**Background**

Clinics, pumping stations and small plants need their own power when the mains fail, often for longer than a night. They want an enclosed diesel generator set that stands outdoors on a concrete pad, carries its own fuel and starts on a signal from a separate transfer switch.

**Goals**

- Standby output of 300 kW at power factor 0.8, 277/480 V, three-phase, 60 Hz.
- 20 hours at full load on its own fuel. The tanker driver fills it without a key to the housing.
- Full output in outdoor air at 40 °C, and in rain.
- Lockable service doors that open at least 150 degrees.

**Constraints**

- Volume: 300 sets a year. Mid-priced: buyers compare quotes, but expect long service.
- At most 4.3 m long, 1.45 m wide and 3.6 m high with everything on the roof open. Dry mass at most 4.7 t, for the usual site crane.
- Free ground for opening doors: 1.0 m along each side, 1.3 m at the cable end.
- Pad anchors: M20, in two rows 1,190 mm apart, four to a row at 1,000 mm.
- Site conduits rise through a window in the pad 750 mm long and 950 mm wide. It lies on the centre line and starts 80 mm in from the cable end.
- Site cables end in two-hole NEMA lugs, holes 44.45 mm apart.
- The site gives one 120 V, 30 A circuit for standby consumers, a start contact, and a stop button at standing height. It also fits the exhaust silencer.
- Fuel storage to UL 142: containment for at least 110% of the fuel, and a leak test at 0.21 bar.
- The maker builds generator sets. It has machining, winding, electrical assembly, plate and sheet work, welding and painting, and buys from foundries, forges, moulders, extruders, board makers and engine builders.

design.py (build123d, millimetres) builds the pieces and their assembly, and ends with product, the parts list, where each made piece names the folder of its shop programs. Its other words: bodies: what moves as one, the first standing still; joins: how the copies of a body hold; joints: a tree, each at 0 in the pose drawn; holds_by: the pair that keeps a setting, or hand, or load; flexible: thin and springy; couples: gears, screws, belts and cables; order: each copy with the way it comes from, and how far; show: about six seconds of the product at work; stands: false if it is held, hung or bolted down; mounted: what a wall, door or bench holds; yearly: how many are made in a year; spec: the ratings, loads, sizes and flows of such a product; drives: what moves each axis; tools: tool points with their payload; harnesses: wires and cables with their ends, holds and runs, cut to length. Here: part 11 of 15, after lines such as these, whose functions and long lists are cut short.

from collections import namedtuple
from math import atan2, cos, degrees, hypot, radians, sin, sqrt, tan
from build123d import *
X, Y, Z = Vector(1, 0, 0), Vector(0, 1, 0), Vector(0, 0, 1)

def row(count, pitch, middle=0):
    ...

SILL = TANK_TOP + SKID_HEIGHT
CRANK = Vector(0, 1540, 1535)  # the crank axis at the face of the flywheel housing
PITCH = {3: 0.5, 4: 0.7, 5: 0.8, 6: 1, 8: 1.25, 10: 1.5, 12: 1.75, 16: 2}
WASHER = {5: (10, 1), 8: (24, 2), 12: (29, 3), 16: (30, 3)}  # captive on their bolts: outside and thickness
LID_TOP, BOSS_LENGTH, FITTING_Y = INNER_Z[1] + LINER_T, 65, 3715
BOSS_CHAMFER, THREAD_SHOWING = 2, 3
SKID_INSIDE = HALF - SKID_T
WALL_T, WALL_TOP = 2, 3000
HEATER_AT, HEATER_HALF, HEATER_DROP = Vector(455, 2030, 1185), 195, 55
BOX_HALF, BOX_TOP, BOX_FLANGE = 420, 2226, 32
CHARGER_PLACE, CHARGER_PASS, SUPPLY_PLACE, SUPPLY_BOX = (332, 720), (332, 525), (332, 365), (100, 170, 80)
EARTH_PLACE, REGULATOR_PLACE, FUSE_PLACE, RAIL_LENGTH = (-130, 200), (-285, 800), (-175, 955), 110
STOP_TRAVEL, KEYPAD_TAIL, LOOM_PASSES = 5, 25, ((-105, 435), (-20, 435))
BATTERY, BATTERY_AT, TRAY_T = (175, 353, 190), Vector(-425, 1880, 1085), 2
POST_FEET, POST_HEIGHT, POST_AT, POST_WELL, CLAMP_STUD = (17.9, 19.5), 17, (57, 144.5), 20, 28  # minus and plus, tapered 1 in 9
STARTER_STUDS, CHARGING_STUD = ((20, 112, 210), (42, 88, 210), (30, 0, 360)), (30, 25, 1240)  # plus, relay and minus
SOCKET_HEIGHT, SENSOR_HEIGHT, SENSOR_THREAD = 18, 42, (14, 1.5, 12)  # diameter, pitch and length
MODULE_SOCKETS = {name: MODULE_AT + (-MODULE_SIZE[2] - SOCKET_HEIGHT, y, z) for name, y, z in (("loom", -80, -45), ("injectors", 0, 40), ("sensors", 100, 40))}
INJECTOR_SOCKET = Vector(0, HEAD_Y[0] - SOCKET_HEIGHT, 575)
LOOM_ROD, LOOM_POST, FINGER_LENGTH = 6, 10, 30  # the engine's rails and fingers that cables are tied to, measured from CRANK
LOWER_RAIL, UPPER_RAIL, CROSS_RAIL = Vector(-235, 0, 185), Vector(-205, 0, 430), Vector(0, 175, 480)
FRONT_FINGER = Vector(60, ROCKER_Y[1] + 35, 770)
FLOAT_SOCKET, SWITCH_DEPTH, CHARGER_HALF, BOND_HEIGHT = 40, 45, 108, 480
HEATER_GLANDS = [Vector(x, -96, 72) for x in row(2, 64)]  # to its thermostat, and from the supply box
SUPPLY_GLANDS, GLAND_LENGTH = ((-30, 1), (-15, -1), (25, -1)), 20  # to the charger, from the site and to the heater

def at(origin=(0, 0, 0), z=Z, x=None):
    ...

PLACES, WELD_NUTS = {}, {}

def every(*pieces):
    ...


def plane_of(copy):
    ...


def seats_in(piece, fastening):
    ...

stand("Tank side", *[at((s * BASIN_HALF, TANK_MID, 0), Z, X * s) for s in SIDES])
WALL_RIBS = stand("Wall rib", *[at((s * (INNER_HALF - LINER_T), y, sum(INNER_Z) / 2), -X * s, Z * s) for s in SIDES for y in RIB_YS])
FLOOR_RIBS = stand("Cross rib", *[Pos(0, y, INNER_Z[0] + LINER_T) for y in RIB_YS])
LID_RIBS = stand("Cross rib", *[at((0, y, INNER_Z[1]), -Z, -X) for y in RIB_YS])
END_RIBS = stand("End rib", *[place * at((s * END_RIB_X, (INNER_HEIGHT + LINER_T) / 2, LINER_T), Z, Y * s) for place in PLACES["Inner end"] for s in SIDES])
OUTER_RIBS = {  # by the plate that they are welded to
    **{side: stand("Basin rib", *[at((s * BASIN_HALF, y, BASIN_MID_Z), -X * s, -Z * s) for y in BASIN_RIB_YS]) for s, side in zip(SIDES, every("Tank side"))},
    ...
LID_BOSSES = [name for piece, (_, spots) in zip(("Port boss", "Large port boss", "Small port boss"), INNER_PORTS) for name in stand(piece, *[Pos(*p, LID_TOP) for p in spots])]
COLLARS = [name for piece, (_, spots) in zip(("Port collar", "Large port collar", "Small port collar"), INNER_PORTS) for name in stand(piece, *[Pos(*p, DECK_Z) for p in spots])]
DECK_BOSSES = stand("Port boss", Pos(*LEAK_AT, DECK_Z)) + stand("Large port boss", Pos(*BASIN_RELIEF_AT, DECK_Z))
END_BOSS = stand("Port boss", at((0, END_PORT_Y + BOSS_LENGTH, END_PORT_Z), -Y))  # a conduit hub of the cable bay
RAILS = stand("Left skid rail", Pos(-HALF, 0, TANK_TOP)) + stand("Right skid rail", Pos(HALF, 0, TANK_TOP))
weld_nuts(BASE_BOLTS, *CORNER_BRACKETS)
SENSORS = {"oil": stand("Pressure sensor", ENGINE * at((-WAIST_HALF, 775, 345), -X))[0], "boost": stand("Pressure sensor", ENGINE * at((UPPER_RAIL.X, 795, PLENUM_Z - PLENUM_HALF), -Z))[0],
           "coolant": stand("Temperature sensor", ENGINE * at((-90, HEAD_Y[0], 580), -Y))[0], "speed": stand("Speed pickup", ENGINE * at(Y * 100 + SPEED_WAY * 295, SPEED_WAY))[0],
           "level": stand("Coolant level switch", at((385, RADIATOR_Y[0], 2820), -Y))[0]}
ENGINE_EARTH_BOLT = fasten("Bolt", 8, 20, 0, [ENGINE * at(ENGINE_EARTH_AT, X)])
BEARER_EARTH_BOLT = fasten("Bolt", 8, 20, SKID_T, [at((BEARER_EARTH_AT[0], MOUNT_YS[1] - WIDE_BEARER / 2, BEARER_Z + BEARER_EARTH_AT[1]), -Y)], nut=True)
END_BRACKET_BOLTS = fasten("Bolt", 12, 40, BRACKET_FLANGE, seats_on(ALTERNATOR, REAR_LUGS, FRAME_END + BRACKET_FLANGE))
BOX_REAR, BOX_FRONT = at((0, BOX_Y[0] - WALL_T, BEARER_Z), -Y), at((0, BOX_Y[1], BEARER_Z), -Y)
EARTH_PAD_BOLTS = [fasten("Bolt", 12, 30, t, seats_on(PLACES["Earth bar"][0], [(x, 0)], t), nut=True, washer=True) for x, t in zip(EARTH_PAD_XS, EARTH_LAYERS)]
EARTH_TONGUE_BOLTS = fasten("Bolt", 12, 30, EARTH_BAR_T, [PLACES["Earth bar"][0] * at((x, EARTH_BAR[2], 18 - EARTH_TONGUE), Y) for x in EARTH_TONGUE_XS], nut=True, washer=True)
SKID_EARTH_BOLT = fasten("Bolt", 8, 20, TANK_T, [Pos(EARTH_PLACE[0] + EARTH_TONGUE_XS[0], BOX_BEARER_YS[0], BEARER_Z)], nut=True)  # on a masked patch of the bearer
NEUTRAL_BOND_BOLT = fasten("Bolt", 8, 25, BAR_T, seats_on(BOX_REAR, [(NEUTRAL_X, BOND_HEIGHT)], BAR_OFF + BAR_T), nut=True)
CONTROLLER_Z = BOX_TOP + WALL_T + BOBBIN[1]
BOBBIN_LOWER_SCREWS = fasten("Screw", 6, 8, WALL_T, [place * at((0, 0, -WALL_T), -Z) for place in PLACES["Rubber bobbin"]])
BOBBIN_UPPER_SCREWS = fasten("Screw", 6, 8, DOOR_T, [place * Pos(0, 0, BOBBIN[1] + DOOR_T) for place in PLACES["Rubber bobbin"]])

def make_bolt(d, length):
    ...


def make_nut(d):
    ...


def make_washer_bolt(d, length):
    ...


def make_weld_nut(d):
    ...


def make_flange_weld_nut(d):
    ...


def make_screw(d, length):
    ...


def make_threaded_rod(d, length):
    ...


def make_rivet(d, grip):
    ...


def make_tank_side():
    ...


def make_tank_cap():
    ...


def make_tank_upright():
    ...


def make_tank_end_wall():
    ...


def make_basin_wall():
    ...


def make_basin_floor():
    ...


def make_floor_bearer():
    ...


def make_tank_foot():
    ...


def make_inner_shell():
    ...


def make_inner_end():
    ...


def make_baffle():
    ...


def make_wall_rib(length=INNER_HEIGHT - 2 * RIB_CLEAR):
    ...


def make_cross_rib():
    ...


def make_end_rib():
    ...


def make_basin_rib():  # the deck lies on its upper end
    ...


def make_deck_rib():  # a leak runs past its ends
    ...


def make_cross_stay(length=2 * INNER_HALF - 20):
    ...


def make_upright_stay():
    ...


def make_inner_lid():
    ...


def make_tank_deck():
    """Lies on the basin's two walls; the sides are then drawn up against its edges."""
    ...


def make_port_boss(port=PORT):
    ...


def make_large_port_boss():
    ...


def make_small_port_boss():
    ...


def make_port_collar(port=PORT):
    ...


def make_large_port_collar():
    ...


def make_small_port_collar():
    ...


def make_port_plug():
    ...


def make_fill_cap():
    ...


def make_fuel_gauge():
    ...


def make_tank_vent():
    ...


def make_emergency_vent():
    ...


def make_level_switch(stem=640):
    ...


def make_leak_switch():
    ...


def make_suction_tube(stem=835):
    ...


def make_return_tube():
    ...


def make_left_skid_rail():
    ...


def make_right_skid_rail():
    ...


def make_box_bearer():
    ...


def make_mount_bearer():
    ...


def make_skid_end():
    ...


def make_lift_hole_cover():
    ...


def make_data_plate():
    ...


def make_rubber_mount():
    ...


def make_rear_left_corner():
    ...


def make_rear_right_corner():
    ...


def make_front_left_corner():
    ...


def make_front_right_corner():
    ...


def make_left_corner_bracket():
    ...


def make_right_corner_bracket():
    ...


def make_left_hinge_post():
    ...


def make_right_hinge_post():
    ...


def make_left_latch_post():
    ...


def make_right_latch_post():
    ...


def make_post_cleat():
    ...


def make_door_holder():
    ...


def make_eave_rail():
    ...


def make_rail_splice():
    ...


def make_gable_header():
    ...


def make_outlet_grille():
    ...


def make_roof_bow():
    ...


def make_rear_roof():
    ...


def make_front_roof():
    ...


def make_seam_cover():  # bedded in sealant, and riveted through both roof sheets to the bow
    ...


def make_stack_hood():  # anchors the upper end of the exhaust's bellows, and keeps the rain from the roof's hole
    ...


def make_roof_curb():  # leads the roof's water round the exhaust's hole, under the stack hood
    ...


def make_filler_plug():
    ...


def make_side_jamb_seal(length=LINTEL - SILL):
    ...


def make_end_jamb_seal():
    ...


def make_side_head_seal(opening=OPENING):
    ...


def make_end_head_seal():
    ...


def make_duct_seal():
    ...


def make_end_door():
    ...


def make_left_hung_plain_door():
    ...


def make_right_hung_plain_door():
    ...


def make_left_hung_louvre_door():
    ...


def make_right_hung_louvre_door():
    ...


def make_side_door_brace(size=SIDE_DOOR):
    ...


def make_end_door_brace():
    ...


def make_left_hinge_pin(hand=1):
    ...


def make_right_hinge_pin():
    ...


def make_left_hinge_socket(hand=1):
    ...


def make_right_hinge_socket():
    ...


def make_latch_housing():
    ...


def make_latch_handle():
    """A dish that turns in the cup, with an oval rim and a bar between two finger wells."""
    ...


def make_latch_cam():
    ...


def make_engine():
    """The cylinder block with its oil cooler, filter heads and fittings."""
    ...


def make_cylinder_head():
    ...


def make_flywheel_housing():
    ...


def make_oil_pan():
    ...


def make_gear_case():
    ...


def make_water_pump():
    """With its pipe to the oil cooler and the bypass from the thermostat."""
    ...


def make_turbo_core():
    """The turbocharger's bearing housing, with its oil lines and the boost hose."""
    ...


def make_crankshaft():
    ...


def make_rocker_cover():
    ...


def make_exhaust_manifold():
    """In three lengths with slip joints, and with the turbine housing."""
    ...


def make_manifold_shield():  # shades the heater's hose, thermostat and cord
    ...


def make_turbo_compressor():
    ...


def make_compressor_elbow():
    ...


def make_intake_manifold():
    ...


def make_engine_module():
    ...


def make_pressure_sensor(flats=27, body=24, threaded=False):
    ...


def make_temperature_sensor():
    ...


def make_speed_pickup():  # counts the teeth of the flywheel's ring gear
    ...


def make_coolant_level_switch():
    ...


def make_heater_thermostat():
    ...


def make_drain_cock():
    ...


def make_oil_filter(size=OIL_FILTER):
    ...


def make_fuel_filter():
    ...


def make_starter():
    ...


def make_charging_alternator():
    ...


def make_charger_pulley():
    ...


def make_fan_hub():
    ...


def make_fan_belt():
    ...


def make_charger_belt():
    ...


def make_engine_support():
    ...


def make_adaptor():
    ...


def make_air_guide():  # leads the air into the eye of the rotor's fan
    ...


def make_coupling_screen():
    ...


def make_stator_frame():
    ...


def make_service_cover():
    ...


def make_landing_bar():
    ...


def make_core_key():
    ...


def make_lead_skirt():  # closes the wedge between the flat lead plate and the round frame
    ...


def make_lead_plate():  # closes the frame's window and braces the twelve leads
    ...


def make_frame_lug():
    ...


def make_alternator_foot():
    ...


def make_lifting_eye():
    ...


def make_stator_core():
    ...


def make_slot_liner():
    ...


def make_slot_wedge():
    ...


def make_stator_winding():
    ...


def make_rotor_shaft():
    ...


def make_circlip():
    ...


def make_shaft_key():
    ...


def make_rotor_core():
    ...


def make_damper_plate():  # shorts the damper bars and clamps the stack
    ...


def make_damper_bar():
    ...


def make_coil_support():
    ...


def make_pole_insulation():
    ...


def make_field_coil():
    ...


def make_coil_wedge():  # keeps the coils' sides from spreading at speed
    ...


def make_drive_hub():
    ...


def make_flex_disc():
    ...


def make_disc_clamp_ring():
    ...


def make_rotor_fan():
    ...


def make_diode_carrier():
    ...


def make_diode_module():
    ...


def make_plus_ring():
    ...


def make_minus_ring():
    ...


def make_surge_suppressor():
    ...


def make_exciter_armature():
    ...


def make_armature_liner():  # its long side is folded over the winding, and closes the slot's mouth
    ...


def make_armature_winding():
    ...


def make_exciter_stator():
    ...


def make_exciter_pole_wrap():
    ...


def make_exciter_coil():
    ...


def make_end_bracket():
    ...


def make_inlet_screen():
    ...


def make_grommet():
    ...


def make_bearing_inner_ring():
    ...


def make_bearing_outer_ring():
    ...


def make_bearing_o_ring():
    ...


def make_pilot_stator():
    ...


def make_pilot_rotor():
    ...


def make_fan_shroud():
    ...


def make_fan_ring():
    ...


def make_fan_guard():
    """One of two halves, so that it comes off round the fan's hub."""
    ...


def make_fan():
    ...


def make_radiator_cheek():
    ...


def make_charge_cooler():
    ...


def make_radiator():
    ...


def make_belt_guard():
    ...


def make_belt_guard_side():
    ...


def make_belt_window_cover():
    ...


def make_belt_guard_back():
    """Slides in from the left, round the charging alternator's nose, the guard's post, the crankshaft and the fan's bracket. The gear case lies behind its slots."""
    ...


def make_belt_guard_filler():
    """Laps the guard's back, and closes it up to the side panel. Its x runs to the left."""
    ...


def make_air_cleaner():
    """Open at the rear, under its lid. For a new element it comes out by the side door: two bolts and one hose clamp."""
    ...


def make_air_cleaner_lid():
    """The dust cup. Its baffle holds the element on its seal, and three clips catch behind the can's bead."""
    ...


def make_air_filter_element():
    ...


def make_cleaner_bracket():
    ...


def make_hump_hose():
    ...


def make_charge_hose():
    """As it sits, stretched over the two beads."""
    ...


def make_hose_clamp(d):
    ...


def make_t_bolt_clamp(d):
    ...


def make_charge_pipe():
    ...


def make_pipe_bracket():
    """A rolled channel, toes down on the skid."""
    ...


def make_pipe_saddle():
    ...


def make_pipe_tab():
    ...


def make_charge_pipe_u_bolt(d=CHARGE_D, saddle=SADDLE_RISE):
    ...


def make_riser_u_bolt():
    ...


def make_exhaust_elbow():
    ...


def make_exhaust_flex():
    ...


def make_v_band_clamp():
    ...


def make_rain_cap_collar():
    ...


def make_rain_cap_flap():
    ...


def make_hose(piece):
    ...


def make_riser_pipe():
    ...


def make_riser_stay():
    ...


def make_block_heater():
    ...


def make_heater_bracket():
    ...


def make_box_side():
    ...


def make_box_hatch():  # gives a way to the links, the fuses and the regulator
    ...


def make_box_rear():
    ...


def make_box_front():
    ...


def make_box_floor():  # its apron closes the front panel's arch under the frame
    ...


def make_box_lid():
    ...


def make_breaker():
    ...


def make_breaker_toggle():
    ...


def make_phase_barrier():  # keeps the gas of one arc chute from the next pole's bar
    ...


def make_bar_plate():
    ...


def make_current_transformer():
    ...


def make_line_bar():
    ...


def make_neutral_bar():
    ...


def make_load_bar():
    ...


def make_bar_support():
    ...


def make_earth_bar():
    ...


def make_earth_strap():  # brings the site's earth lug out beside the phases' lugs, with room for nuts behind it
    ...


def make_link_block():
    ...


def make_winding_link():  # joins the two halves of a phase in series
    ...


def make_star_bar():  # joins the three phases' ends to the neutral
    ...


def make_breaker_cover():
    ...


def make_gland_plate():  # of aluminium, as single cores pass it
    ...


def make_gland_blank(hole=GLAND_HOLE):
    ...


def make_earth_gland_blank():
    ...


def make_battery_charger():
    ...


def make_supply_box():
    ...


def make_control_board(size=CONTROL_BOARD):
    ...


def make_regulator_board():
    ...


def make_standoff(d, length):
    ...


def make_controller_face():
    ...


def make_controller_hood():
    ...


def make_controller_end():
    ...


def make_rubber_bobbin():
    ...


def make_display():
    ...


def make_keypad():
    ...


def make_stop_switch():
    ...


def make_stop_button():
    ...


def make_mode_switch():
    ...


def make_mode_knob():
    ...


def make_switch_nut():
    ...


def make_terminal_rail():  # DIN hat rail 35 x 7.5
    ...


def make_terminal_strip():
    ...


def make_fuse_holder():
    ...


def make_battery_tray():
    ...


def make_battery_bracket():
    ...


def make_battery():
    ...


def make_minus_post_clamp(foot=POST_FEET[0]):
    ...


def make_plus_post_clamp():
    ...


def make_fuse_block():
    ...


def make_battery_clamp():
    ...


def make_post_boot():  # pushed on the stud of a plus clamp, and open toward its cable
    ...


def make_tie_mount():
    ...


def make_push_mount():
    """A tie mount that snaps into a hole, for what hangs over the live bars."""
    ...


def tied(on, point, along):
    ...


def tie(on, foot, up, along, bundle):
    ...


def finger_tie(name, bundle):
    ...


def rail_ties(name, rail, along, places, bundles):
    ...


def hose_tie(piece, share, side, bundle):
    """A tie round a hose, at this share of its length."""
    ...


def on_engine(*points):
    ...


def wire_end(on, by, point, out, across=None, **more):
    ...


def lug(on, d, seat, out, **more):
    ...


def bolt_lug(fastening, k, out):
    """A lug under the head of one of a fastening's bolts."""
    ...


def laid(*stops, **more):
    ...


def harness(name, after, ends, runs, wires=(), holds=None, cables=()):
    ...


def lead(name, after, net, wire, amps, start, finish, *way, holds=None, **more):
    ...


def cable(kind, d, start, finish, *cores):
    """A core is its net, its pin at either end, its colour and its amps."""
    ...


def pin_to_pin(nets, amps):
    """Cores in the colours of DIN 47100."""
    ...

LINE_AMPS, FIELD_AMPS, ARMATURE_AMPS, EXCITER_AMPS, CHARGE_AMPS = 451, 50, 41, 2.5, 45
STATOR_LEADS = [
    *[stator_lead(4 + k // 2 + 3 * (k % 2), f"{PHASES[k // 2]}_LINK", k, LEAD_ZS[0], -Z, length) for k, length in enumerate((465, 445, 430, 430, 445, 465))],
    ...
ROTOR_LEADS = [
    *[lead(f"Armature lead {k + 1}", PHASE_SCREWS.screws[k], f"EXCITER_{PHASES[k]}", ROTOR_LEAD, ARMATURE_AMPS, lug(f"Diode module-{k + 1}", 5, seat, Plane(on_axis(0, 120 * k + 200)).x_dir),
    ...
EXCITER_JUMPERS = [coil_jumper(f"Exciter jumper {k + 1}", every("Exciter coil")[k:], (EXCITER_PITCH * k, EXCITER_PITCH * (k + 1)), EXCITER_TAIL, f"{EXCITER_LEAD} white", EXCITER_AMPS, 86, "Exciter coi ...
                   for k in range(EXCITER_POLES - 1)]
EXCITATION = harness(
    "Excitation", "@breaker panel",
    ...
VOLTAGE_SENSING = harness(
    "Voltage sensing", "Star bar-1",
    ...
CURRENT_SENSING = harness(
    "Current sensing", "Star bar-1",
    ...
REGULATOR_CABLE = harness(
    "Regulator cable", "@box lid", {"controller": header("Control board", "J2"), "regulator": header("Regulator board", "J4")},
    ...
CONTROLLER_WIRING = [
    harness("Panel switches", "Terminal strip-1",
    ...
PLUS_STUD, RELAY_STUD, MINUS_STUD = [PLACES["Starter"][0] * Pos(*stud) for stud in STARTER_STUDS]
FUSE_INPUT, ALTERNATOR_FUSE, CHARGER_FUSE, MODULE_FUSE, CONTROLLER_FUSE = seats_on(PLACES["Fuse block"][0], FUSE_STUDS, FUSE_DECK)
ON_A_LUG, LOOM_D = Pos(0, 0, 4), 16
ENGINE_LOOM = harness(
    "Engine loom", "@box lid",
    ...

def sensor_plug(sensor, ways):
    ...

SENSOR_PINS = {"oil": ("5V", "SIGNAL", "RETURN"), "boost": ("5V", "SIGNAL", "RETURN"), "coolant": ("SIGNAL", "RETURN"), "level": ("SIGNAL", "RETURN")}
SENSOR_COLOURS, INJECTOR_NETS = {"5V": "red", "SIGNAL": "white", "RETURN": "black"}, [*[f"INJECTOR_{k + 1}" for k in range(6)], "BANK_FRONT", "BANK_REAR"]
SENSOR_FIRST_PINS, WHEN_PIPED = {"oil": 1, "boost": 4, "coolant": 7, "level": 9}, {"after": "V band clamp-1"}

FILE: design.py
SENSOR_LOOM = harness(
    "Sensor loom", "@engine and alternator",
    {**{name: wire_end("Engine module-1", f"Deutsch {ways}", CRANK + MODULE_SOCKETS[name], -X, Y, exit=list(Z)) for name, ways in (("sensors", 12), ("injectors", 8))},
     "head": wire_end("Cylinder head-1", "Deutsch 8", CRANK + INJECTOR_SOCKET, -Y, X, exit=list(-Z)), "speed": sensor_plug(SENSORS["speed"], 2),
     **{name: sensor_plug(SENSORS[name], len(roles)) | (WHEN_PIPED if name == "level" else {}) for name, roles in SENSOR_PINS.items()}},
    [laid("sensors", 130, "side1"), laid("side1", 175, *on_engine((-238, 755, 410), (-238, 775, 355)), "oil"), laid("side1", 150, *on_engine((-205, 750, 415), (-205, 778, 385)), "boost"),
     laid("sensors", 125, "side2", 115, "side3", 115, "side4", 115, "side5", 150, *on_engine((-190, 178, 458)), "rear1"),
     laid("injectors", 135, "side3"), laid("rear1", 148, "head"), laid("side5", 85, "corner", 135, "speed"), laid("rear1", 148, *on_engine((-75, 150, 515), (-85, 138, 565)), "coolant"),
     laid("rear1", 485, *on_engine((-50, 185, 530), (-55, 195, 650), (-150, 230, 725)), "cover1", 381, "cover2", 381, "cover3", 325, *on_engine((-130, 1225, 755)), "front",
          345, (260, 2775, 2330), "hose1", 149, "hose2", 149, "hose3", 149, "hose4", 315, (350, 3260, 2805), "level")],
    holds={**rail_ties("side", UPPER_RAIL, Y, (700, *row(4, -115, 395)), (9, 10, 14, 14, 14)), **rail_ties("rear", CROSS_RAIL, X, [-110], [13]),
           **{name: finger_tie(name, 5) for name in ("corner", "cover1", "cover2", "cover3")}, "front": tied("Rocker cover-1", CRANK + FRONT_FINGER + Z * (LOOM_ROD + 5) / 2, X),  # on the cool side
           **{f"hose{k + 1}": hose_tie("Fill hose", share, Z, 5) | WHEN_PIPED for k, share in enumerate(row(4, 0.108, 0.6))}},
    cables=[cable("8x0.75 silicone", 8.4, "injectors", "head", *pin_to_pin(INJECTOR_NETS, 2)),
            *[cable(f"{len(roles)}x0.5 silicone", 5, "sensors", name, *[(f"{name.upper()}_{role}", SENSOR_FIRST_PINS[name] + k, k + 1, SENSOR_COLOURS[role], 0.02) for k, role in enumerate(roles)])
              for name, roles in SENSOR_PINS.items()],
            cable("2x0.5 twisted pair", 4.6, "sensors", "speed", ("SPEED+", 11, 1, "white", 0.01), ("SPEED-", 12, 2, "black", 0.01))])


def post_lug(clamp, out):
    return lug(clamp, 10, Location(plane_of(clamp)) * Pos(CLAMP_STUD, 0, POST_HEIGHT), out)


BATTERY_CABLES = [
    lead("Battery plus", "@box lid", "BATTERY+", "70 mm2 flex red", CHARGE_AMPS, post_lug("Plus post clamp-1", X + Y), lug("Starter-1", 12, PLUS_STUD, -X),
         295, (-295, 1650, 1295), "post", 335, (-400, 1890, 1560), holds={"post": finger_tie("battery", 13.3)}),
    lead("Battery link", "@box lid", "BATTERY_MIDDLE", "70 mm2 flex black", CHARGE_AMPS, post_lug("Minus post clamp-1", X * 2 - Y), post_lug("Plus post clamp-2", X * 2 + Y), 255, (-230, BATTERY_AT.Y, 1282)),
    lead("Battery minus", "@box lid", "GND", "70 mm2 flex black", CHARGE_AMPS, post_lug("Minus post clamp-2", X), lug("Starter-1", 12, MINUS_STUD, -Z), 350, (-250, 2165, 1320), (-295, 2075, 1410)),
    lead("Fuse block feed", "@box lid", "BATTERY+", "16 mm2 silicone red", CHARGE_AMPS, lug("Starter-1", 12, PLUS_STUD * ON_A_LUG, Z), lug("Fuse block-1", 6, FUSE_INPUT, -Y), 320,
         (-285, 1945, 1690), (-240, 2050, 1650)),
    harness("Charging lead", "@box lid", {"fuse": lug("Fuse block-1", 6, ALTERNATOR_FUSE, Z), "stud": lug("Charging alternator-1", 8, PLACES["Charging alternator"][0] * at(CHARGING_STUD, -Z), Z)},
            [laid("fuse", 400, (-260, 2260, 1750), (-350, 2380, 1752), "post", 355, (-375, 2740, 1700), "stud")], [["ALTERNATOR+", "stud.1", "fuse.1", "16 mm2 silicone red", CHARGE_AMPS]], {"post": finger_tie("charging", 7.6)}),
]

EARTH_BONDS = [
    lead("Skid bond", "@breaker panel", "PE", "50 mm2 flex green-yellow", 0, bolt_lug(EARTH_TONGUE_BOLTS, 0, -X), bolt_lug(SKID_EARTH_BOLT, 0, -X), 365, (-310, 366, 1325)),
    lead("Frame bond", "@breaker panel", "PE", "50 mm2 flex green-yellow", 0, bolt_lug(EARTH_TONGUE_BOLTS, 1, Y), bolt_lug(END_BRACKET_BOLTS, 2, X - Z), 360, (-100, 465, 1380), (-110, 495, 1275)),
    lead("Neutral bond", NEUTRAL_BOND_BOLT.nuts[0], "N>PE", "70 mm2 flex green-yellow", 0, bolt_lug(NEUTRAL_BOND_BOLT, 0, X), bolt_lug(EARTH_PAD_BOLTS[1], 0, X),
         405, (212, 272, 1625), (200, 305, 1460), "panel", 133, holds={"panel": tie("Box rear-1", (BOX_REAR * Pos(80, EARTH_PLACE[1])).position, -Y, X, 13.3)}),
    lead("Engine bond", "@engine and alternator", "PE", "50 mm2 flex grey", 0, bolt_lug(ENGINE_EARTH_BOLT, 0, -Z), bolt_lug(BEARER_EARTH_BOLT, 0, Z), 300, (215, 2755, 1310)),
    lead("Controller bond", BOBBIN_UPPER_SCREWS.screws[1], "PE", "4 mm2 flex green-yellow", 0, bolt_lug(BOBBIN_UPPER_SCREWS, 2, -X), bolt_lug(BOBBIN_LOWER_SCREWS, 2, -X),
         375, (20, 432, CONTROLLER_Z + 25), *[(LOOM_PASSES[1][0] + 6, LOOM_PASSES[1][1], z) for z in (CONTROLLER_Z + 6, BOX_TOP - 6)], (20, 432, BOX_TOP - 25)),
]


def supply_gland(k):
    x, s = SUPPLY_GLANDS[k]
    return (PLACES["Supply box"][0] * Pos(x, s * (SUPPLY_BOX[1] / 2 + GLAND_LENGTH), SUPPLY_BOX[2] / 2)).position, Z * s


def mains_cord(name, gland, unit, size, d, amps, way, holds=None):
    cores = [(net, k + 1, k + 1, colour, amps * (net != "PE")) for k, (net, colour) in enumerate(((f"{name} L", "black"), ("SITE_N", "white"), ("PE", "green-yellow")))]
    return harness(name, "@breaker panel", {"box": wire_end("Supply box-1", "screw", *supply_gland(gland), X, pitch=3), "unit": unit}, [laid("box", *way, "unit")], holds=holds,
                   cables=[cable(f"3x{size:g}", d, "box", "unit", *cores)])


MAINS_CORDS = [
    mains_cord("Charger cord", 0, wire_end("Battery charger-1", "lead", (PLACES["Battery charger"][0] * Pos(SUPPLY_GLANDS[0][0], -CHARGER_HALF, SUPPLY_BOX[2] / 2)).position, -Z), 1, 6.8, 2.5, [143]),
    mains_cord("Heater cord", 2, wire_end("Block heater-1", "lead", HEATER_AT + HEATER_GLANDS[1], -Y), 4, 10, 15, [555, (400, 310, 1310), (520, 400, 1245), "rail1", 361, "rail2", 361, "rail3", 361, "rail4", 330],
               {f"rail{k + 1}": tie(RAILS[1], (SKID_INSIDE, y, SILL - 38), -X, Y, 10) for k, y in enumerate(row(4, 360, 1110))}),
    harness("Thermostat cord", "V band clamp-1",
            {"heater": wire_end("Block heater-1", "screw", HEATER_AT + HEATER_GLANDS[0], -Y, X, pitch=3),
             "thermostat": wire_end("Heater thermostat-1", "lead", PLACES["Heater thermostat"][0].position + (0, -9, SENSOR_HEIGHT - 7), -Y)},
            [laid("heater", 780, *on_engine((415, 200, -325), (385, 100, -280), (368, 185, -40)), "lower", 405, *on_engine((305, 132, 235)), "upper", 350, *on_engine((212, 175, 650)), "thermostat")],
            holds={"lower": hose_tie("Heater outlet hose", 0.42, Y, 8.5), "upper": hose_tie("Heater outlet hose", 0.78, -Y, 8.5)},
            cables=[cable("3x2.5 silicone", 8.5, "heater", "thermostat", ("Heater cord L", 1, 1, "black", 15), ("ELEMENT", 2, 2, "red", 15), ("PE", 3, 3, "green-yellow", 0))]),
]
HARNESSES = [*STATOR_LEADS, *ROTOR_LEADS, *EXCITER_JUMPERS, EXCITATION, VOLTAGE_SENSING, CURRENT_SENSING, REGULATOR_CABLE, *CONTROLLER_WIRING, ENGINE_LOOM, SENSOR_LOOM,
             *BATTERY_CABLES, *EARTH_BONDS, *MAINS_CORDS]


def copies(piece, shape):
    return [place * shape for place in PLACES[piece]]


if __name__ == "__main__":
    assembly = Compound(children=[
        *copies("Tank side", make_tank_side()),  # Tank side
        *copies("Tank cap", make_tank_cap()),  # Tank cap
        *copies("Tank upright", make_tank_upright()),  # Tank upright
        *copies("Tank end wall", make_tank_end_wall()),  # Tank end wall
        *copies("Basin wall", make_basin_wall()),  # Basin wall
        *copies("Basin floor", make_basin_floor()),  # Basin floor
        *copies("Floor bearer", make_floor_bearer()),  # Floor bearer
        *copies("Tank foot", make_tank_foot()),  # Tank foot
        *copies("Inner shell", make_inner_shell()),  # Inner shell
        *copies("Inner end", make_inner_end()),  # Inner end
        *copies("Baffle", make_baffle()),  # Baffle
        *copies("Wall rib", make_wall_rib()),  # Wall rib
        *copies("Cross rib", make_cross_rib()),  # Cross rib
        *copies("End rib", make_end_rib()),  # End rib
        *copies("Basin rib", make_basin_rib()),  # Basin rib
        *copies("Deck rib", make_deck_rib()),  # Deck rib
        *copies("Cross stay", make_cross_stay()),  # Cross stay
        *copies("Upright stay", make_upright_stay()),  # Upright stay
        *copies("Inner lid", make_inner_lid()),  # Inner lid
        *copies("Tank deck", make_tank_deck()),  # Tank deck
        *copies("Port boss", make_port_boss()),  # Port boss
        *copies("Large port boss", make_large_port_boss()),  # Large port boss
        *copies("Small port boss", make_small_port_boss()),  # Small port boss
        *copies("Port collar", make_port_collar()),  # Port collar
        *copies("Large port collar", make_large_port_collar()),  # Large port collar
        *copies("Small port collar", make_small_port_collar()),  # Small port collar
        *copies("Port plug", make_port_plug()),  # Port plug
        *copies("Fill cap", make_fill_cap()),  # Fill cap
        *copies("Fuel gauge", make_fuel_gauge()),  # Fuel gauge
        *copies("Tank vent", make_tank_vent()),  # Tank vent
        *copies("Emergency vent", make_emergency_vent()),  # Emergency vent
        *copies("Level switch", make_level_switch()),  # Level switch
        *copies("Leak switch", make_leak_switch()),  # Leak switch
        *copies("Suction tube", make_suction_tube()),  # Suction tube
        *copies("Return tube", make_return_tube()),  # Return tube
        *copies("Left skid rail", make_left_skid_rail()),  # Left skid rail
        *copies("Right skid rail", make_right_skid_rail()),  # Right skid rail
        *copies("Box bearer", make_box_bearer()),  # Box bearer
        *copies("Mount bearer", make_mount_bearer()),  # Mount bearer
        *copies("Skid end", make_skid_end()),  # Skid end
        *copies("Lift hole cover", make_lift_hole_cover()),  # Lift hole cover
        *copies("Data plate", make_data_plate()),  # Data plate
        *copies("Rubber mount", make_rubber_mount()),  # Rubber mount
        *copies("Rear left corner", make_rear_left_corner()),  # Rear left corner
        *copies("Left corner bracket", make_left_corner_bracket()),  # Left corner bracket
        *copies("Rail splice", make_rail_splice()),  # Rail splice
        *copies("Rear right corner", make_rear_right_corner()),  # Rear right corner
        *copies("Right corner bracket", make_right_corner_bracket()),  # Right corner bracket
        *copies("Front left corner", make_front_left_corner()),  # Front left corner
        *copies("Front right corner", make_front_right_corner()),  # Front right corner
        *copies("Left hinge post", make_left_hinge_post()),  # Left hinge post
        *copies("Left latch post", make_left_latch_post()),  # Left latch post
        *copies("Right hinge post", make_right_hinge_post()),  # Right hinge post
        *copies("Right latch post", make_right_latch_post()),  # Right latch post
        *copies("Post cleat", make_post_cleat()),  # Post cleat
        *copies("Door holder", make_door_holder()),  # Door holder
        *copies("Eave rail", make_eave_rail()),  # Eave rail
        *copies("Gable header", make_gable_header()),  # Gable header
        *copies("Outlet grille", make_outlet_grille()),  # Outlet grille
        *copies("Roof bow", make_roof_bow()),  # Roof bow
        *copies("Rear roof", make_rear_roof()),  # Rear roof
        *copies("Front roof", make_front_roof()),  # Front roof
        *copies("Seam cover", make_seam_cover()),  # Seam cover
        *copies("Stack hood", make_stack_hood()),  # Stack hood
        *copies("Roof curb", make_roof_curb()),  # Roof curb
        *copies("Filler plug", make_filler_plug()),  # Filler plug
        *copies("End door", make_end_door()),  # End door
        *copies("Left hinge pin", make_left_hinge_pin()),  # Left hinge pin
        *copies("Left hinge socket", make_left_hinge_socket()),  # Left hinge socket
        *copies("End door brace", make_end_door_brace()),  # End door brace
        *copies("Latch housing", make_latch_housing()),  # Latch housing
        *copies("Latch handle", make_latch_handle()),  # Latch handle
        *copies("Latch cam", make_latch_cam()),  # Latch cam
        *copies("End jamb seal", make_end_jamb_seal()),  # End jamb seal
        *copies("End head seal", make_end_head_seal()),  # End head seal
        *copies("Duct seal", make_duct_seal()),  # Duct seal
        *copies("Right hung plain door", make_right_hung_plain_door()),  # Right hung plain door
        *copies("Right hinge pin", make_right_hinge_pin()),  # Right hinge pin
        *copies("Right hinge socket", make_right_hinge_socket()),  # Right hinge socket
        *copies("Side door brace", make_side_door_brace()),  # Side door brace
        *copies("Side jamb seal", make_side_jamb_seal()),  # Side jamb seal
        *copies("Side head seal", make_side_head_seal()),  # Side head seal
        *copies("Right hung louvre door", make_right_hung_louvre_door()),  # Right hung louvre door
        *copies("Left hung louvre door", make_left_hung_louvre_door()),  # Left hung louvre door
        *copies("Left hung plain door", make_left_hung_plain_door()),  # Left hung plain door
        *copies("Engine", make_engine()),  # Engine
        *copies("Cylinder head", make_cylinder_head()),  # Cylinder head
        *copies("Flywheel housing", make_flywheel_housing()),  # Flywheel housing
        *copies("Oil pan", make_oil_pan()),  # Oil pan
        *copies("Gear case", make_gear_case()),  # Gear case
        *copies("Water pump", make_water_pump()),  # Water pump
        *copies("Turbo core", make_turbo_core()),  # Turbo core
        *copies("Crankshaft", make_crankshaft()),  # Crankshaft
        *copies("Rocker cover", make_rocker_cover()),  # Rocker cover
        *copies("Exhaust manifold", make_exhaust_manifold()),  # Exhaust manifold
        *copies("Manifold shield", make_manifold_shield()),  # Manifold shield
        *copies("Turbo compressor", make_turbo_compressor()),  # Turbo compressor
        *copies("Compressor elbow", make_compressor_elbow()),  # Compressor elbow
        *copies("Intake manifold", make_intake_manifold()),  # Intake manifold
        *copies("Engine module", make_engine_module()),  # Engine module
        *copies("Pressure sensor", make_pressure_sensor()),  # Pressure sensor
        *copies("Temperature sensor", make_temperature_sensor()),  # Temperature sensor
        *copies("Speed pickup", make_speed_pickup()),  # Speed pickup
        *copies("Coolant level switch", make_coolant_level_switch()),  # Coolant level switch
        *copies("Heater thermostat", make_heater_thermostat()),  # Heater thermostat
        *copies("Drain cock", make_drain_cock()),  # Drain cock
        *copies("Fan belt", make_fan_belt()),  # Fan belt
        *copies("Charger belt", make_charger_belt()),  # Charger belt
        *copies("Oil filter", make_oil_filter()),  # Oil filter
        *copies("Fuel filter", make_fuel_filter()),  # Fuel filter
        *copies("Starter", make_starter()),  # Starter
        *copies("Charging alternator", make_charging_alternator()),  # Charging alternator
        *copies("Charger pulley", make_charger_pulley()),  # Charger pulley
        *copies("Fan hub", make_fan_hub()),  # Fan hub
        *copies("Engine support", make_engine_support()),  # Engine support
        *copies("Adaptor", make_adaptor()),  # Adaptor
        *copies("Stator frame", make_stator_frame()),  # Stator frame
        *copies("Stator core", make_stator_core()),  # Stator core
        *copies("Stator winding", make_stator_winding()),  # Stator winding
        *copies("Rotor shaft", make_rotor_shaft()),  # Rotor shaft
        *copies("Rotor core", make_rotor_core()),  # Rotor core
        *copies("Drive hub", make_drive_hub()),  # Drive hub
        *copies("Disc clamp ring", make_disc_clamp_ring()),  # Disc clamp ring
        *copies("Rotor fan", make_rotor_fan()),  # Rotor fan
        *copies("Diode carrier", make_diode_carrier()),  # Diode carrier
        *copies("Exciter armature", make_exciter_armature()),  # Exciter armature
        *copies("Armature winding", make_armature_winding()),  # Armature winding
        *copies("Exciter stator", make_exciter_stator()),  # Exciter stator
        *copies("End bracket", make_end_bracket()),  # End bracket
        *copies("Bearing inner ring", make_bearing_inner_ring()),  # Bearing inner ring
        *copies("Bearing outer ring", make_bearing_outer_ring()),  # Bearing outer ring
        *copies("Bearing O ring", make_bearing_o_ring()),  # Bearing O ring
        *copies("Pilot stator", make_pilot_stator()),  # Pilot stator
        *copies("Pilot rotor", make_pilot_rotor()),  # Pilot rotor
        *copies("Lifting eye", make_lifting_eye()),  # Lifting eye
        *copies("Flex disc", make_flex_disc()),  # Flex disc
        *copies("Frame lug", make_frame_lug()),  # Frame lug
        *copies("Alternator foot", make_alternator_foot()),  # Alternator foot
        *copies("Coupling screen", make_coupling_screen()),  # Coupling screen
        *copies("Shaft key", make_shaft_key()),  # Shaft key
        *copies("Field coil", make_field_coil()),  # Field coil
        *copies("Exciter coil", make_exciter_coil()),  # Exciter coil
        *copies("Armature liner", make_armature_liner()),  # Armature liner
        *copies("Exciter pole wrap", make_exciter_pole_wrap()),  # Exciter pole wrap
        *copies("Diode module", make_diode_module()),  # Diode module
        *copies("Plus ring", make_plus_ring()),  # Plus ring
        *copies("Minus ring", make_minus_ring()),  # Minus ring
        *copies("Surge suppressor", make_surge_suppressor()),  # Surge suppressor
        *copies("Landing bar", make_landing_bar()),  # Landing bar
        *copies("Core key", make_core_key()),  # Core key

        *copies("Service cover", make_service_cover()),  # Service cover
        *copies("Lead skirt", make_lead_skirt()),  # Lead skirt
        *copies("Slot liner", make_slot_liner()),  # Slot liner
        *copies("Slot wedge", make_slot_wedge()),  # Slot wedge
        *copies("Lead plate", make_lead_plate()),  # Lead plate
        *copies("Pole insulation", make_pole_insulation()),  # Pole insulation
        *copies("Coil wedge", make_coil_wedge()),  # Coil wedge
        *copies("Damper bar", make_damper_bar()),  # Damper bar
        *copies("Coil support", make_coil_support()),  # Coil support
        *copies("Damper plate", make_damper_plate()),  # Damper plate
        *copies("Air guide", make_air_guide()),  # Air guide
        *copies("Inlet screen", make_inlet_screen()),  # Inlet screen
        *copies("Circlip", make_circlip()),  # Circlip
        *copies("Grommet", make_grommet()),  # Grommet
        *copies("Fan shroud", make_fan_shroud()),  # Fan shroud
        *copies("Fan guard", make_fan_guard()),  # Fan guard
        *copies("Fan", make_fan()),  # Fan
        *copies("Radiator cheek", make_radiator_cheek()),  # Radiator cheek
        *copies("Charge cooler", make_charge_cooler()),  # Charge cooler
        *copies("Radiator", make_radiator()),  # Radiator
        *copies("Belt guard", make_belt_guard()),  # Belt guard
        *copies("Belt guard side", make_belt_guard_side()),  # Belt guard side
        *copies("Belt guard back", make_belt_guard_back()),  # Belt guard back
        *copies("Belt guard filler", make_belt_guard_filler()),  # Belt guard filler
        *copies("Belt window cover", make_belt_window_cover()),  # Belt window cover
        *copies("Fan ring", make_fan_ring()),  # Fan ring
        *copies("Air cleaner", make_air_cleaner()),  # Air cleaner
        *copies("Air cleaner lid", make_air_cleaner_lid()),  # Air cleaner lid
        *copies("Air filter element", make_air_filter_element()),  # Air filter element
        *copies("Cleaner bracket", make_cleaner_bracket()),  # Cleaner bracket
        *copies("Exhaust elbow", make_exhaust_elbow()),  # Exhaust elbow
        *copies("Exhaust flex", make_exhaust_flex()),  # Exhaust flex
        *copies("V band clamp", make_v_band_clamp()),  # V band clamp
        *copies("Rain cap collar", make_rain_cap_collar()),  # Rain cap collar
        *copies("Rain cap flap", make_rain_cap_flap()),  # Rain cap flap
        *copies("Charge pipe", make_charge_pipe()),  # Charge pipe
        *copies("Charge hose", make_charge_hose()),  # Charge hose
        *copies("Hump hose", make_hump_hose()),  # Hump hose
        *copies("Thermostat hose", make_hose("Thermostat hose")),  # Thermostat hose
        *copies("Top hose", make_hose("Top hose")),  # Top hose
        *copies("Bottom hose", make_hose("Bottom hose")),  # Bottom hose
        *copies("Fill hose", make_hose("Fill hose")),  # Fill hose
        *copies("Heater outlet hose", make_hose("Heater outlet hose")),  # Heater outlet hose
        *copies("Heater inlet hose", make_hose("Heater inlet hose")),  # Heater inlet hose
        *copies("Fuel supply hose", make_hose("Fuel supply hose")),  # Fuel supply hose
        *copies("Fuel return hose", make_hose("Fuel return hose")),  # Fuel return hose
        *copies("Riser pipe", make_riser_pipe()),  # Riser pipe
        *copies("Riser stay", make_riser_stay()),  # Riser stay
        *copies("Pipe bracket", make_pipe_bracket()),  # Pipe bracket
        *copies("Pipe saddle", make_pipe_saddle()),  # Pipe saddle
        *copies("Pipe tab", make_pipe_tab()),  # Pipe tab
        *copies("Charge pipe U bolt", make_charge_pipe_u_bolt()),  # Charge pipe U bolt
        *copies("Riser U bolt", make_riser_u_bolt()),  # Riser U bolt
        *copies("Block heater", make_block_heater()),  # Block heater
        *copies("Heater bracket", make_heater_bracket()),  # Heater bracket
        *copies("Box side", make_box_side()),  # Box side
        *copies("Box rear", make_box_rear()),  # Box rear
        *copies("Box front", make_box_front()),  # Box front
        *copies("Box floor", make_box_floor()),  # Box floor
        *copies("Box lid", make_box_lid()),  # Box lid
        *copies("Breaker", make_breaker()),  # Breaker
        *copies("Breaker toggle", make_breaker_toggle()),  # Breaker toggle
        *copies("Phase barrier", make_phase_barrier()),  # Phase barrier
        *copies("Bar plate", make_bar_plate()),  # Bar plate
        *copies("Current transformer", make_current_transformer()),  # Current transformer
        *copies("Line bar", make_line_bar()),  # Line bar
        *copies("Neutral bar", make_neutral_bar()),  # Neutral bar
        *copies("Load bar", make_load_bar()),  # Load bar
        *copies("Bar support", make_bar_support()),  # Bar support
        *copies("Earth bar", make_earth_bar()),  # Earth bar
        *copies("Earth strap", make_earth_strap()),  # Earth strap
        *copies("Breaker cover", make_breaker_cover()),  # Breaker cover
        *copies("Gland plate", make_gland_plate()),  # Gland plate
        *copies("Gland blank", make_gland_blank()),  # Gland blank
        *copies("Earth gland blank", make_earth_gland_blank()),  # Earth gland blank
        *copies("Battery charger", make_battery_charger()),  # Battery charger
        *copies("Link block", make_link_block()),  # Link block
        *copies("Winding link", make_winding_link()),  # Winding link
        *copies("Star bar", make_star_bar()),  # Star bar
        *copies("Box hatch", make_box_hatch()),  # Box hatch
        *copies("Supply box", make_supply_box()),  # Supply box
        *copies("Regulator board", make_regulator_board()),  # Regulator board
        *copies("Controller face", make_controller_face()),  # Controller face
        *copies("Controller hood", make_controller_hood()),  # Controller hood
        *copies("Controller end", make_controller_end()),  # Controller end
        *copies("Rubber bobbin", make_rubber_bobbin()),  # Rubber bobbin
        *copies("Control board", make_control_board()),  # Control board
        *copies("Display", make_display()),  # Display
        *copies("Keypad", make_keypad()),  # Keypad
        *copies("Stop switch", make_stop_switch()),  # Stop switch
        *copies("Stop button", make_stop_button()),  # Stop button
        *copies("Mode switch", make_mode_switch()),  # Mode switch
        *copies("Mode knob", make_mode_knob()),  # Mode knob
        *copies("Switch nut", make_switch_nut()),  # Switch nut
        *copies("Terminal rail", make_terminal_rail()),  # Terminal rail
        *copies("Terminal strip", make_terminal_strip()),  # Terminal strip
        *copies("Fuse holder", make_fuse_holder()),  # Fuse holder
        *copies("Battery tray", make_battery_tray()),  # Battery tray
        *copies("Battery bracket", make_battery_bracket()),  # Battery bracket
        *copies("Battery", make_battery()),  # Battery
        *copies("Battery clamp", make_battery_clamp()),  # Battery clamp
        *copies("Post boot", make_post_boot()),  # Post boot
        *copies("Tie mount", make_tie_mount()),  # Tie mount
        *copies("Push mount", make_push_mount()),  # Push mount
        *copies("Minus post clamp", make_minus_post_clamp()),  # Minus post clamp
        *copies("Plus post clamp", make_plus_post_clamp()),  # Plus post clamp
        *copies("Fuse block", make_fuse_block()),  # Fuse block
        *copies("Bolt M3x8", make_bolt(3, 8)),  # Bolt M3x8
        *copies("Bolt M5x10", make_bolt(5, 10)),  # Bolt M5x10
        *copies("Bolt M6x16", make_bolt(6, 16)),  # Bolt M6x16
        *copies("Bolt M8x12", make_bolt(8, 12)),  # Bolt M8x12
        *copies("Bolt M8x20", make_bolt(8, 20)),  # Bolt M8x20
        *copies("Bolt M8x25", make_bolt(8, 25)),  # Bolt M8x25
        *copies("Bolt M8x70", make_bolt(8, 70)),  # Bolt M8x70
        *copies("Bolt M10x25", make_bolt(10, 25)),  # Bolt M10x25
        *copies("Bolt M10x35", make_bolt(10, 35)),  # Bolt M10x35
        *copies("Bolt M12x25", make_bolt(12, 25)),  # Bolt M12x25
        *copies("Bolt M12x40", make_bolt(12, 40)),  # Bolt M12x40
        *copies("Bolt M16x35", make_bolt(16, 35)),  # Bolt M16x35
        *copies("Hose clamp 22", make_hose_clamp(22)),  # Hose clamp 22
        *copies("Hose clamp 35", make_hose_clamp(35)),  # Hose clamp 35
        *copies("Hose clamp 74", make_hose_clamp(74)),  # Hose clamp 74
        *copies("T bolt clamp 125", make_t_bolt_clamp(125)),  # T bolt clamp 125
        *copies("Hose clamp 192", make_hose_clamp(192)),  # Hose clamp 192
        *copies("Nut M3", make_nut(3)),  # Nut M3
        *copies("Nut M6", make_nut(6)),  # Nut M6
        *copies("Nut M8", make_nut(8)),  # Nut M8
        *copies("Nut M10", make_nut(10)),  # Nut M10
        *copies("Nut M12", make_nut(12)),  # Nut M12
        *copies("Nut M16", make_nut(16)),  # Nut M16
        *copies("Rivet 4x3", make_rivet(4, 3)),  # Rivet 4x3
        *copies("Rivet 4x3.5", make_rivet(4, 3.5)),  # Rivet 4x3.5
        *copies("Rivet 4x6", make_rivet(4, 6)),  # Rivet 4x6
        *copies("Screw M3x8", make_screw(3, 8)),  # Screw M3x8
        *copies("Screw M5x8", make_screw(5, 8)),  # Screw M5x8
        *copies("Screw M5x10", make_screw(5, 10)),  # Screw M5x10
        *copies("Screw M5x12", make_screw(5, 12)),  # Screw M5x12
        *copies("Screw M5x16", make_screw(5, 16)),  # Screw M5x16
        *copies("Screw M6x8", make_screw(6, 8)),  # Screw M6x8
        *copies("Screw M6x12", make_screw(6, 12)),  # Screw M6x12
        *copies("Screw M6x16", make_screw(6, 16)),  # Screw M6x16
        *copies("Standoff M3x20", make_standoff(3, 20)),  # Standoff M3x20
        *copies("Tapping screw 4.8x13", make_screw(4.8, 13)),  # Tapping screw 4.8x13
        *copies("Tapping screw 4.8x16", make_screw(4.8, 16)),  # Tapping screw 4.8x16
        *copies("Threaded rod M8x225", make_threaded_rod(8, 225)),  # Threaded rod M8x225
        *copies("Washer bolt M5x20", make_washer_bolt(5, 20)),  # Washer bolt M5x20
        *copies("Washer bolt M8x20", make_washer_bolt(8, 20)),  # Washer bolt M8x20
        *copies("Washer bolt M12x30", make_washer_bolt(12, 30)),  # Washer bolt M12x30
        *copies("Washer bolt M12x35", make_washer_bolt(12, 35)),  # Washer bolt M12x35
        *copies("Washer bolt M12x40", make_washer_bolt(12, 40)),  # Washer bolt M12x40
        *copies("Washer bolt M16x25", make_washer_bolt(16, 25)),  # Washer bolt M16x25
        *copies("Washer bolt M16x30", make_washer_bolt(16, 30)),  # Washer bolt M16x30
        *copies("Washer bolt M16x35", make_washer_bolt(16, 35)),  # Washer bolt M16x35
        *copies("Washer bolt M16x40", make_washer_bolt(16, 40)),  # Washer bolt M16x40
        *copies("Weld nut M8", make_weld_nut(8)),  # Weld nut M8
        *copies("Flange weld nut M8", make_flange_weld_nut(8)),  # Flange weld nut M8
    ])


# ======== The product


def made(material, finish, *pieces, **more):
    return {piece: {"folder": piece.lower().replace(" ", "_"), "material": material, "finish": finish, **more} for piece in pieces}


def bought(piece, name, material, finish, grams, **more):
    return {piece: {"bought": name, "material": material, "finish": finish, "grams": grams, **more}}


def thread(male, d, pitch, start, end):
    return {"male": male, "d": d, "pitch": pitch, "from": list(start), "to": list(end)}


def tapped(piece, *fastenings):
    return [thread(False, f.d, PITCH[f.d], seat.offset(-f.grip).origin, seat.offset(-f.length - f.d / 2).origin) for f in fastenings for seat in seats_in(piece, f)]


def put(copies, way=Z, travel=300, **more):
    return {"put": [copies] if isinstance(copies, str) else list(copies), "from": list(way), "travel": travel, **more}


def led(copies, *moves, **more):
    return {"put": [copies] if isinstance(copies, str) else list(copies), "path": [list(move) for move in moves], **more}


def first(*copies):
    return {"put": list(copies)}


def in_place(copies, how):
    return {"put": [copies] if isinstance(copies, str) else list(copies), "in_place": how}


def group(name, *steps):
    return {"group": name, "steps": list(steps)}


def along_own_z(copies, travel, sign=1, onward=None):
    """Steps that bring each copy in along its own axis; onward gives the moves from there to the outside. Copies that come the same way share a step."""
    ways = {}
    for copy in copies:
        lift = plane_of(copy).z_dir * sign * travel
        moves = [lift, *onward(plane_of(copy).origin + lift)] if onward else [lift / travel]
        ways.setdefault(tuple(tuple(round(v, 6) + 0 for v in move) for move in moves if move.length > 0.01), []).append(copy)
    return [led(names, *moves) if onward else put(names, moves[0], travel) for moves, names in ways.items()]


def tighten(*fastenings, heads=None, nuts=None):
    return [step for f in fastenings for step in (*along_own_z(f.screws, f.length + 5, onward=heads), *along_own_z(f.nuts, f.length - f.grip + 5, onward=nuts))]


def with_weld_nuts(sheet):
    return group(f"{sheet} with nuts", first(sheet), *along_own_z(WELD_NUTS[sheet], 15, onward=lambda p: (-outward(p) * 10, Z * (WALL_TOP - SILL))))


def outward(point):
    return X if point.X > 0 else -X


def ribbed(plate, ribs):
    return group(f"{plate} with ribs", first(plate), *along_own_z(ribs, 50))


def joined(how, copies, *to):
    return [[copy, other, how] for copy in ([copies] if isinstance(copies, str) else copies) for other in to]


def paired(how, copies, others):
    return [[copy, other, how] for copy, other in zip(copies, others, strict=True)]

def hardware():
    standards = {"Bolt": "ISO4017", "Nut": "ISO4032", "Screw": "ISO7045", "Tapping screw": "TAPPING", "Rivet": "RIVET", "Standoff": "STANDOFF", "Threaded rod": "ROD"}
    sized = {piece: piece.rpartition(" ") for piece in PLACES}
    return {piece: {"bought": f"{standards[kind]} {size}", "finish": "zinc steel"} for piece, (kind, _, size) in sized.items() if kind in standards}


def washer_bolts():
    washers = {5: "plain", 8: "wide", 12: "conical", 16: "plain"}
    sizes = {piece: [int(size) for size in piece.rpartition("M")[2].split("x")] for piece in PLACES if piece.startswith("Washer bolt")}
    return {piece: {"bought": f"hexagon bolt M{d}x{length} 8.8 with captive {washers[d]} washer, DIN 6900", "material": "steel", "finish": "zinc steel",
                    "threads": [thread(True, d, PITCH[d], (0, 0, 0), (0, 0, WASHER[d][1] - length))]} for piece, (d, length) in sizes.items()}


CREAM, BLACK, DOOR_BLACK, ENGINE_GREY, PIPE_GREY, RED_OXIDE = "#efe5b4 paint", "#18191a paint", "#25282c paint", "#3d3f45 paint", "#787b85 paint", "#7d4a3e paint"
S235, DC01 = "mild steel S235", "steel DC01"


def pipe_thread(port):
    return [thread(True, port.thread, port.pitch, (0, 0, THREAD_SHOWING), (0, 0, -port.entry))]


def boss_thread(port):
    return [thread(False, port.thread, port.pitch, (0, 0, BOSS_LENGTH), (0, 0, BOSS_LENGTH - port.depth))]


def sensor_thread(male, seat=Plane.XY):
    d, pitch, length = SENSOR_THREAD
    return [thread(male, d, pitch, seat.origin, seat.offset(-length if male else -length - 4).origin)]


def port_thread(piece, sensor):
    return sensor_thread(False, Plane(PLACES[piece][0].inverse() * PLACES[sensor][0]))


TANK_SIDES = every("Tank side")
TANK_JOINS = [
    *joined("weld", every("Basin floor", "Basin wall", "Tank end wall", "Tank deck"), *TANK_SIDES),
    *joined("weld", every("Basin wall"), "Basin floor-1", "Tank deck-1"),
    *paired("weld", every("Tank cap", "Tank upright"), 2 * [side for side in TANK_SIDES for _ in range(2)]),
    *joined("weld", every("Floor bearer", "Tank foot"), "Basin floor-1"),
    *joined("weld", every("Tank foot", "Inner end", "Baffle", "Inner lid"), "Inner shell-1"),
    *joined("weld", every("Inner end") + LID_BOSSES, "Inner lid-1"),
    *joined("weld", WALL_RIBS + FLOOR_RIBS, "Inner shell-1"), *joined("weld", LID_RIBS + every("Baffle"), "Inner lid-1"),  # the lid is plug welded to its ribs and to the baffles
    *paired("weld", 2 * every("Cross stay"), WALL_RIBS), *paired("weld", 2 * every("Upright stay"), 2 * FLOOR_RIBS + 2 * LID_RIBS),
    *joined("weld", COLLARS + DECK_BOSSES, "Tank deck-1"), *paired("weld", COLLARS, LID_BOSSES),
    *joined("weld", END_RIBS[:2], "Inner end-1"), *joined("weld", END_RIBS[2:], "Inner end-2"), *[join for plate, ribs in OUTER_RIBS.items() for join in joined("weld", ribs, plate)],
    *joined("weld", every("Box bearer")[:2], "Box floor-1"),
    *joined("weld", END_BOSS, "Tank end wall-1"),
    *joined("weld", every("Box bearer", "Mount bearer"), *RAILS),
    *joined("weld", every("Battery bracket"), RAILS[0], "Battery tray-1"),
    *joined("weld", "Heater bracket-1", RAILS[1]),
    *paired("weld", every("Pipe bracket"), RAILS),
]
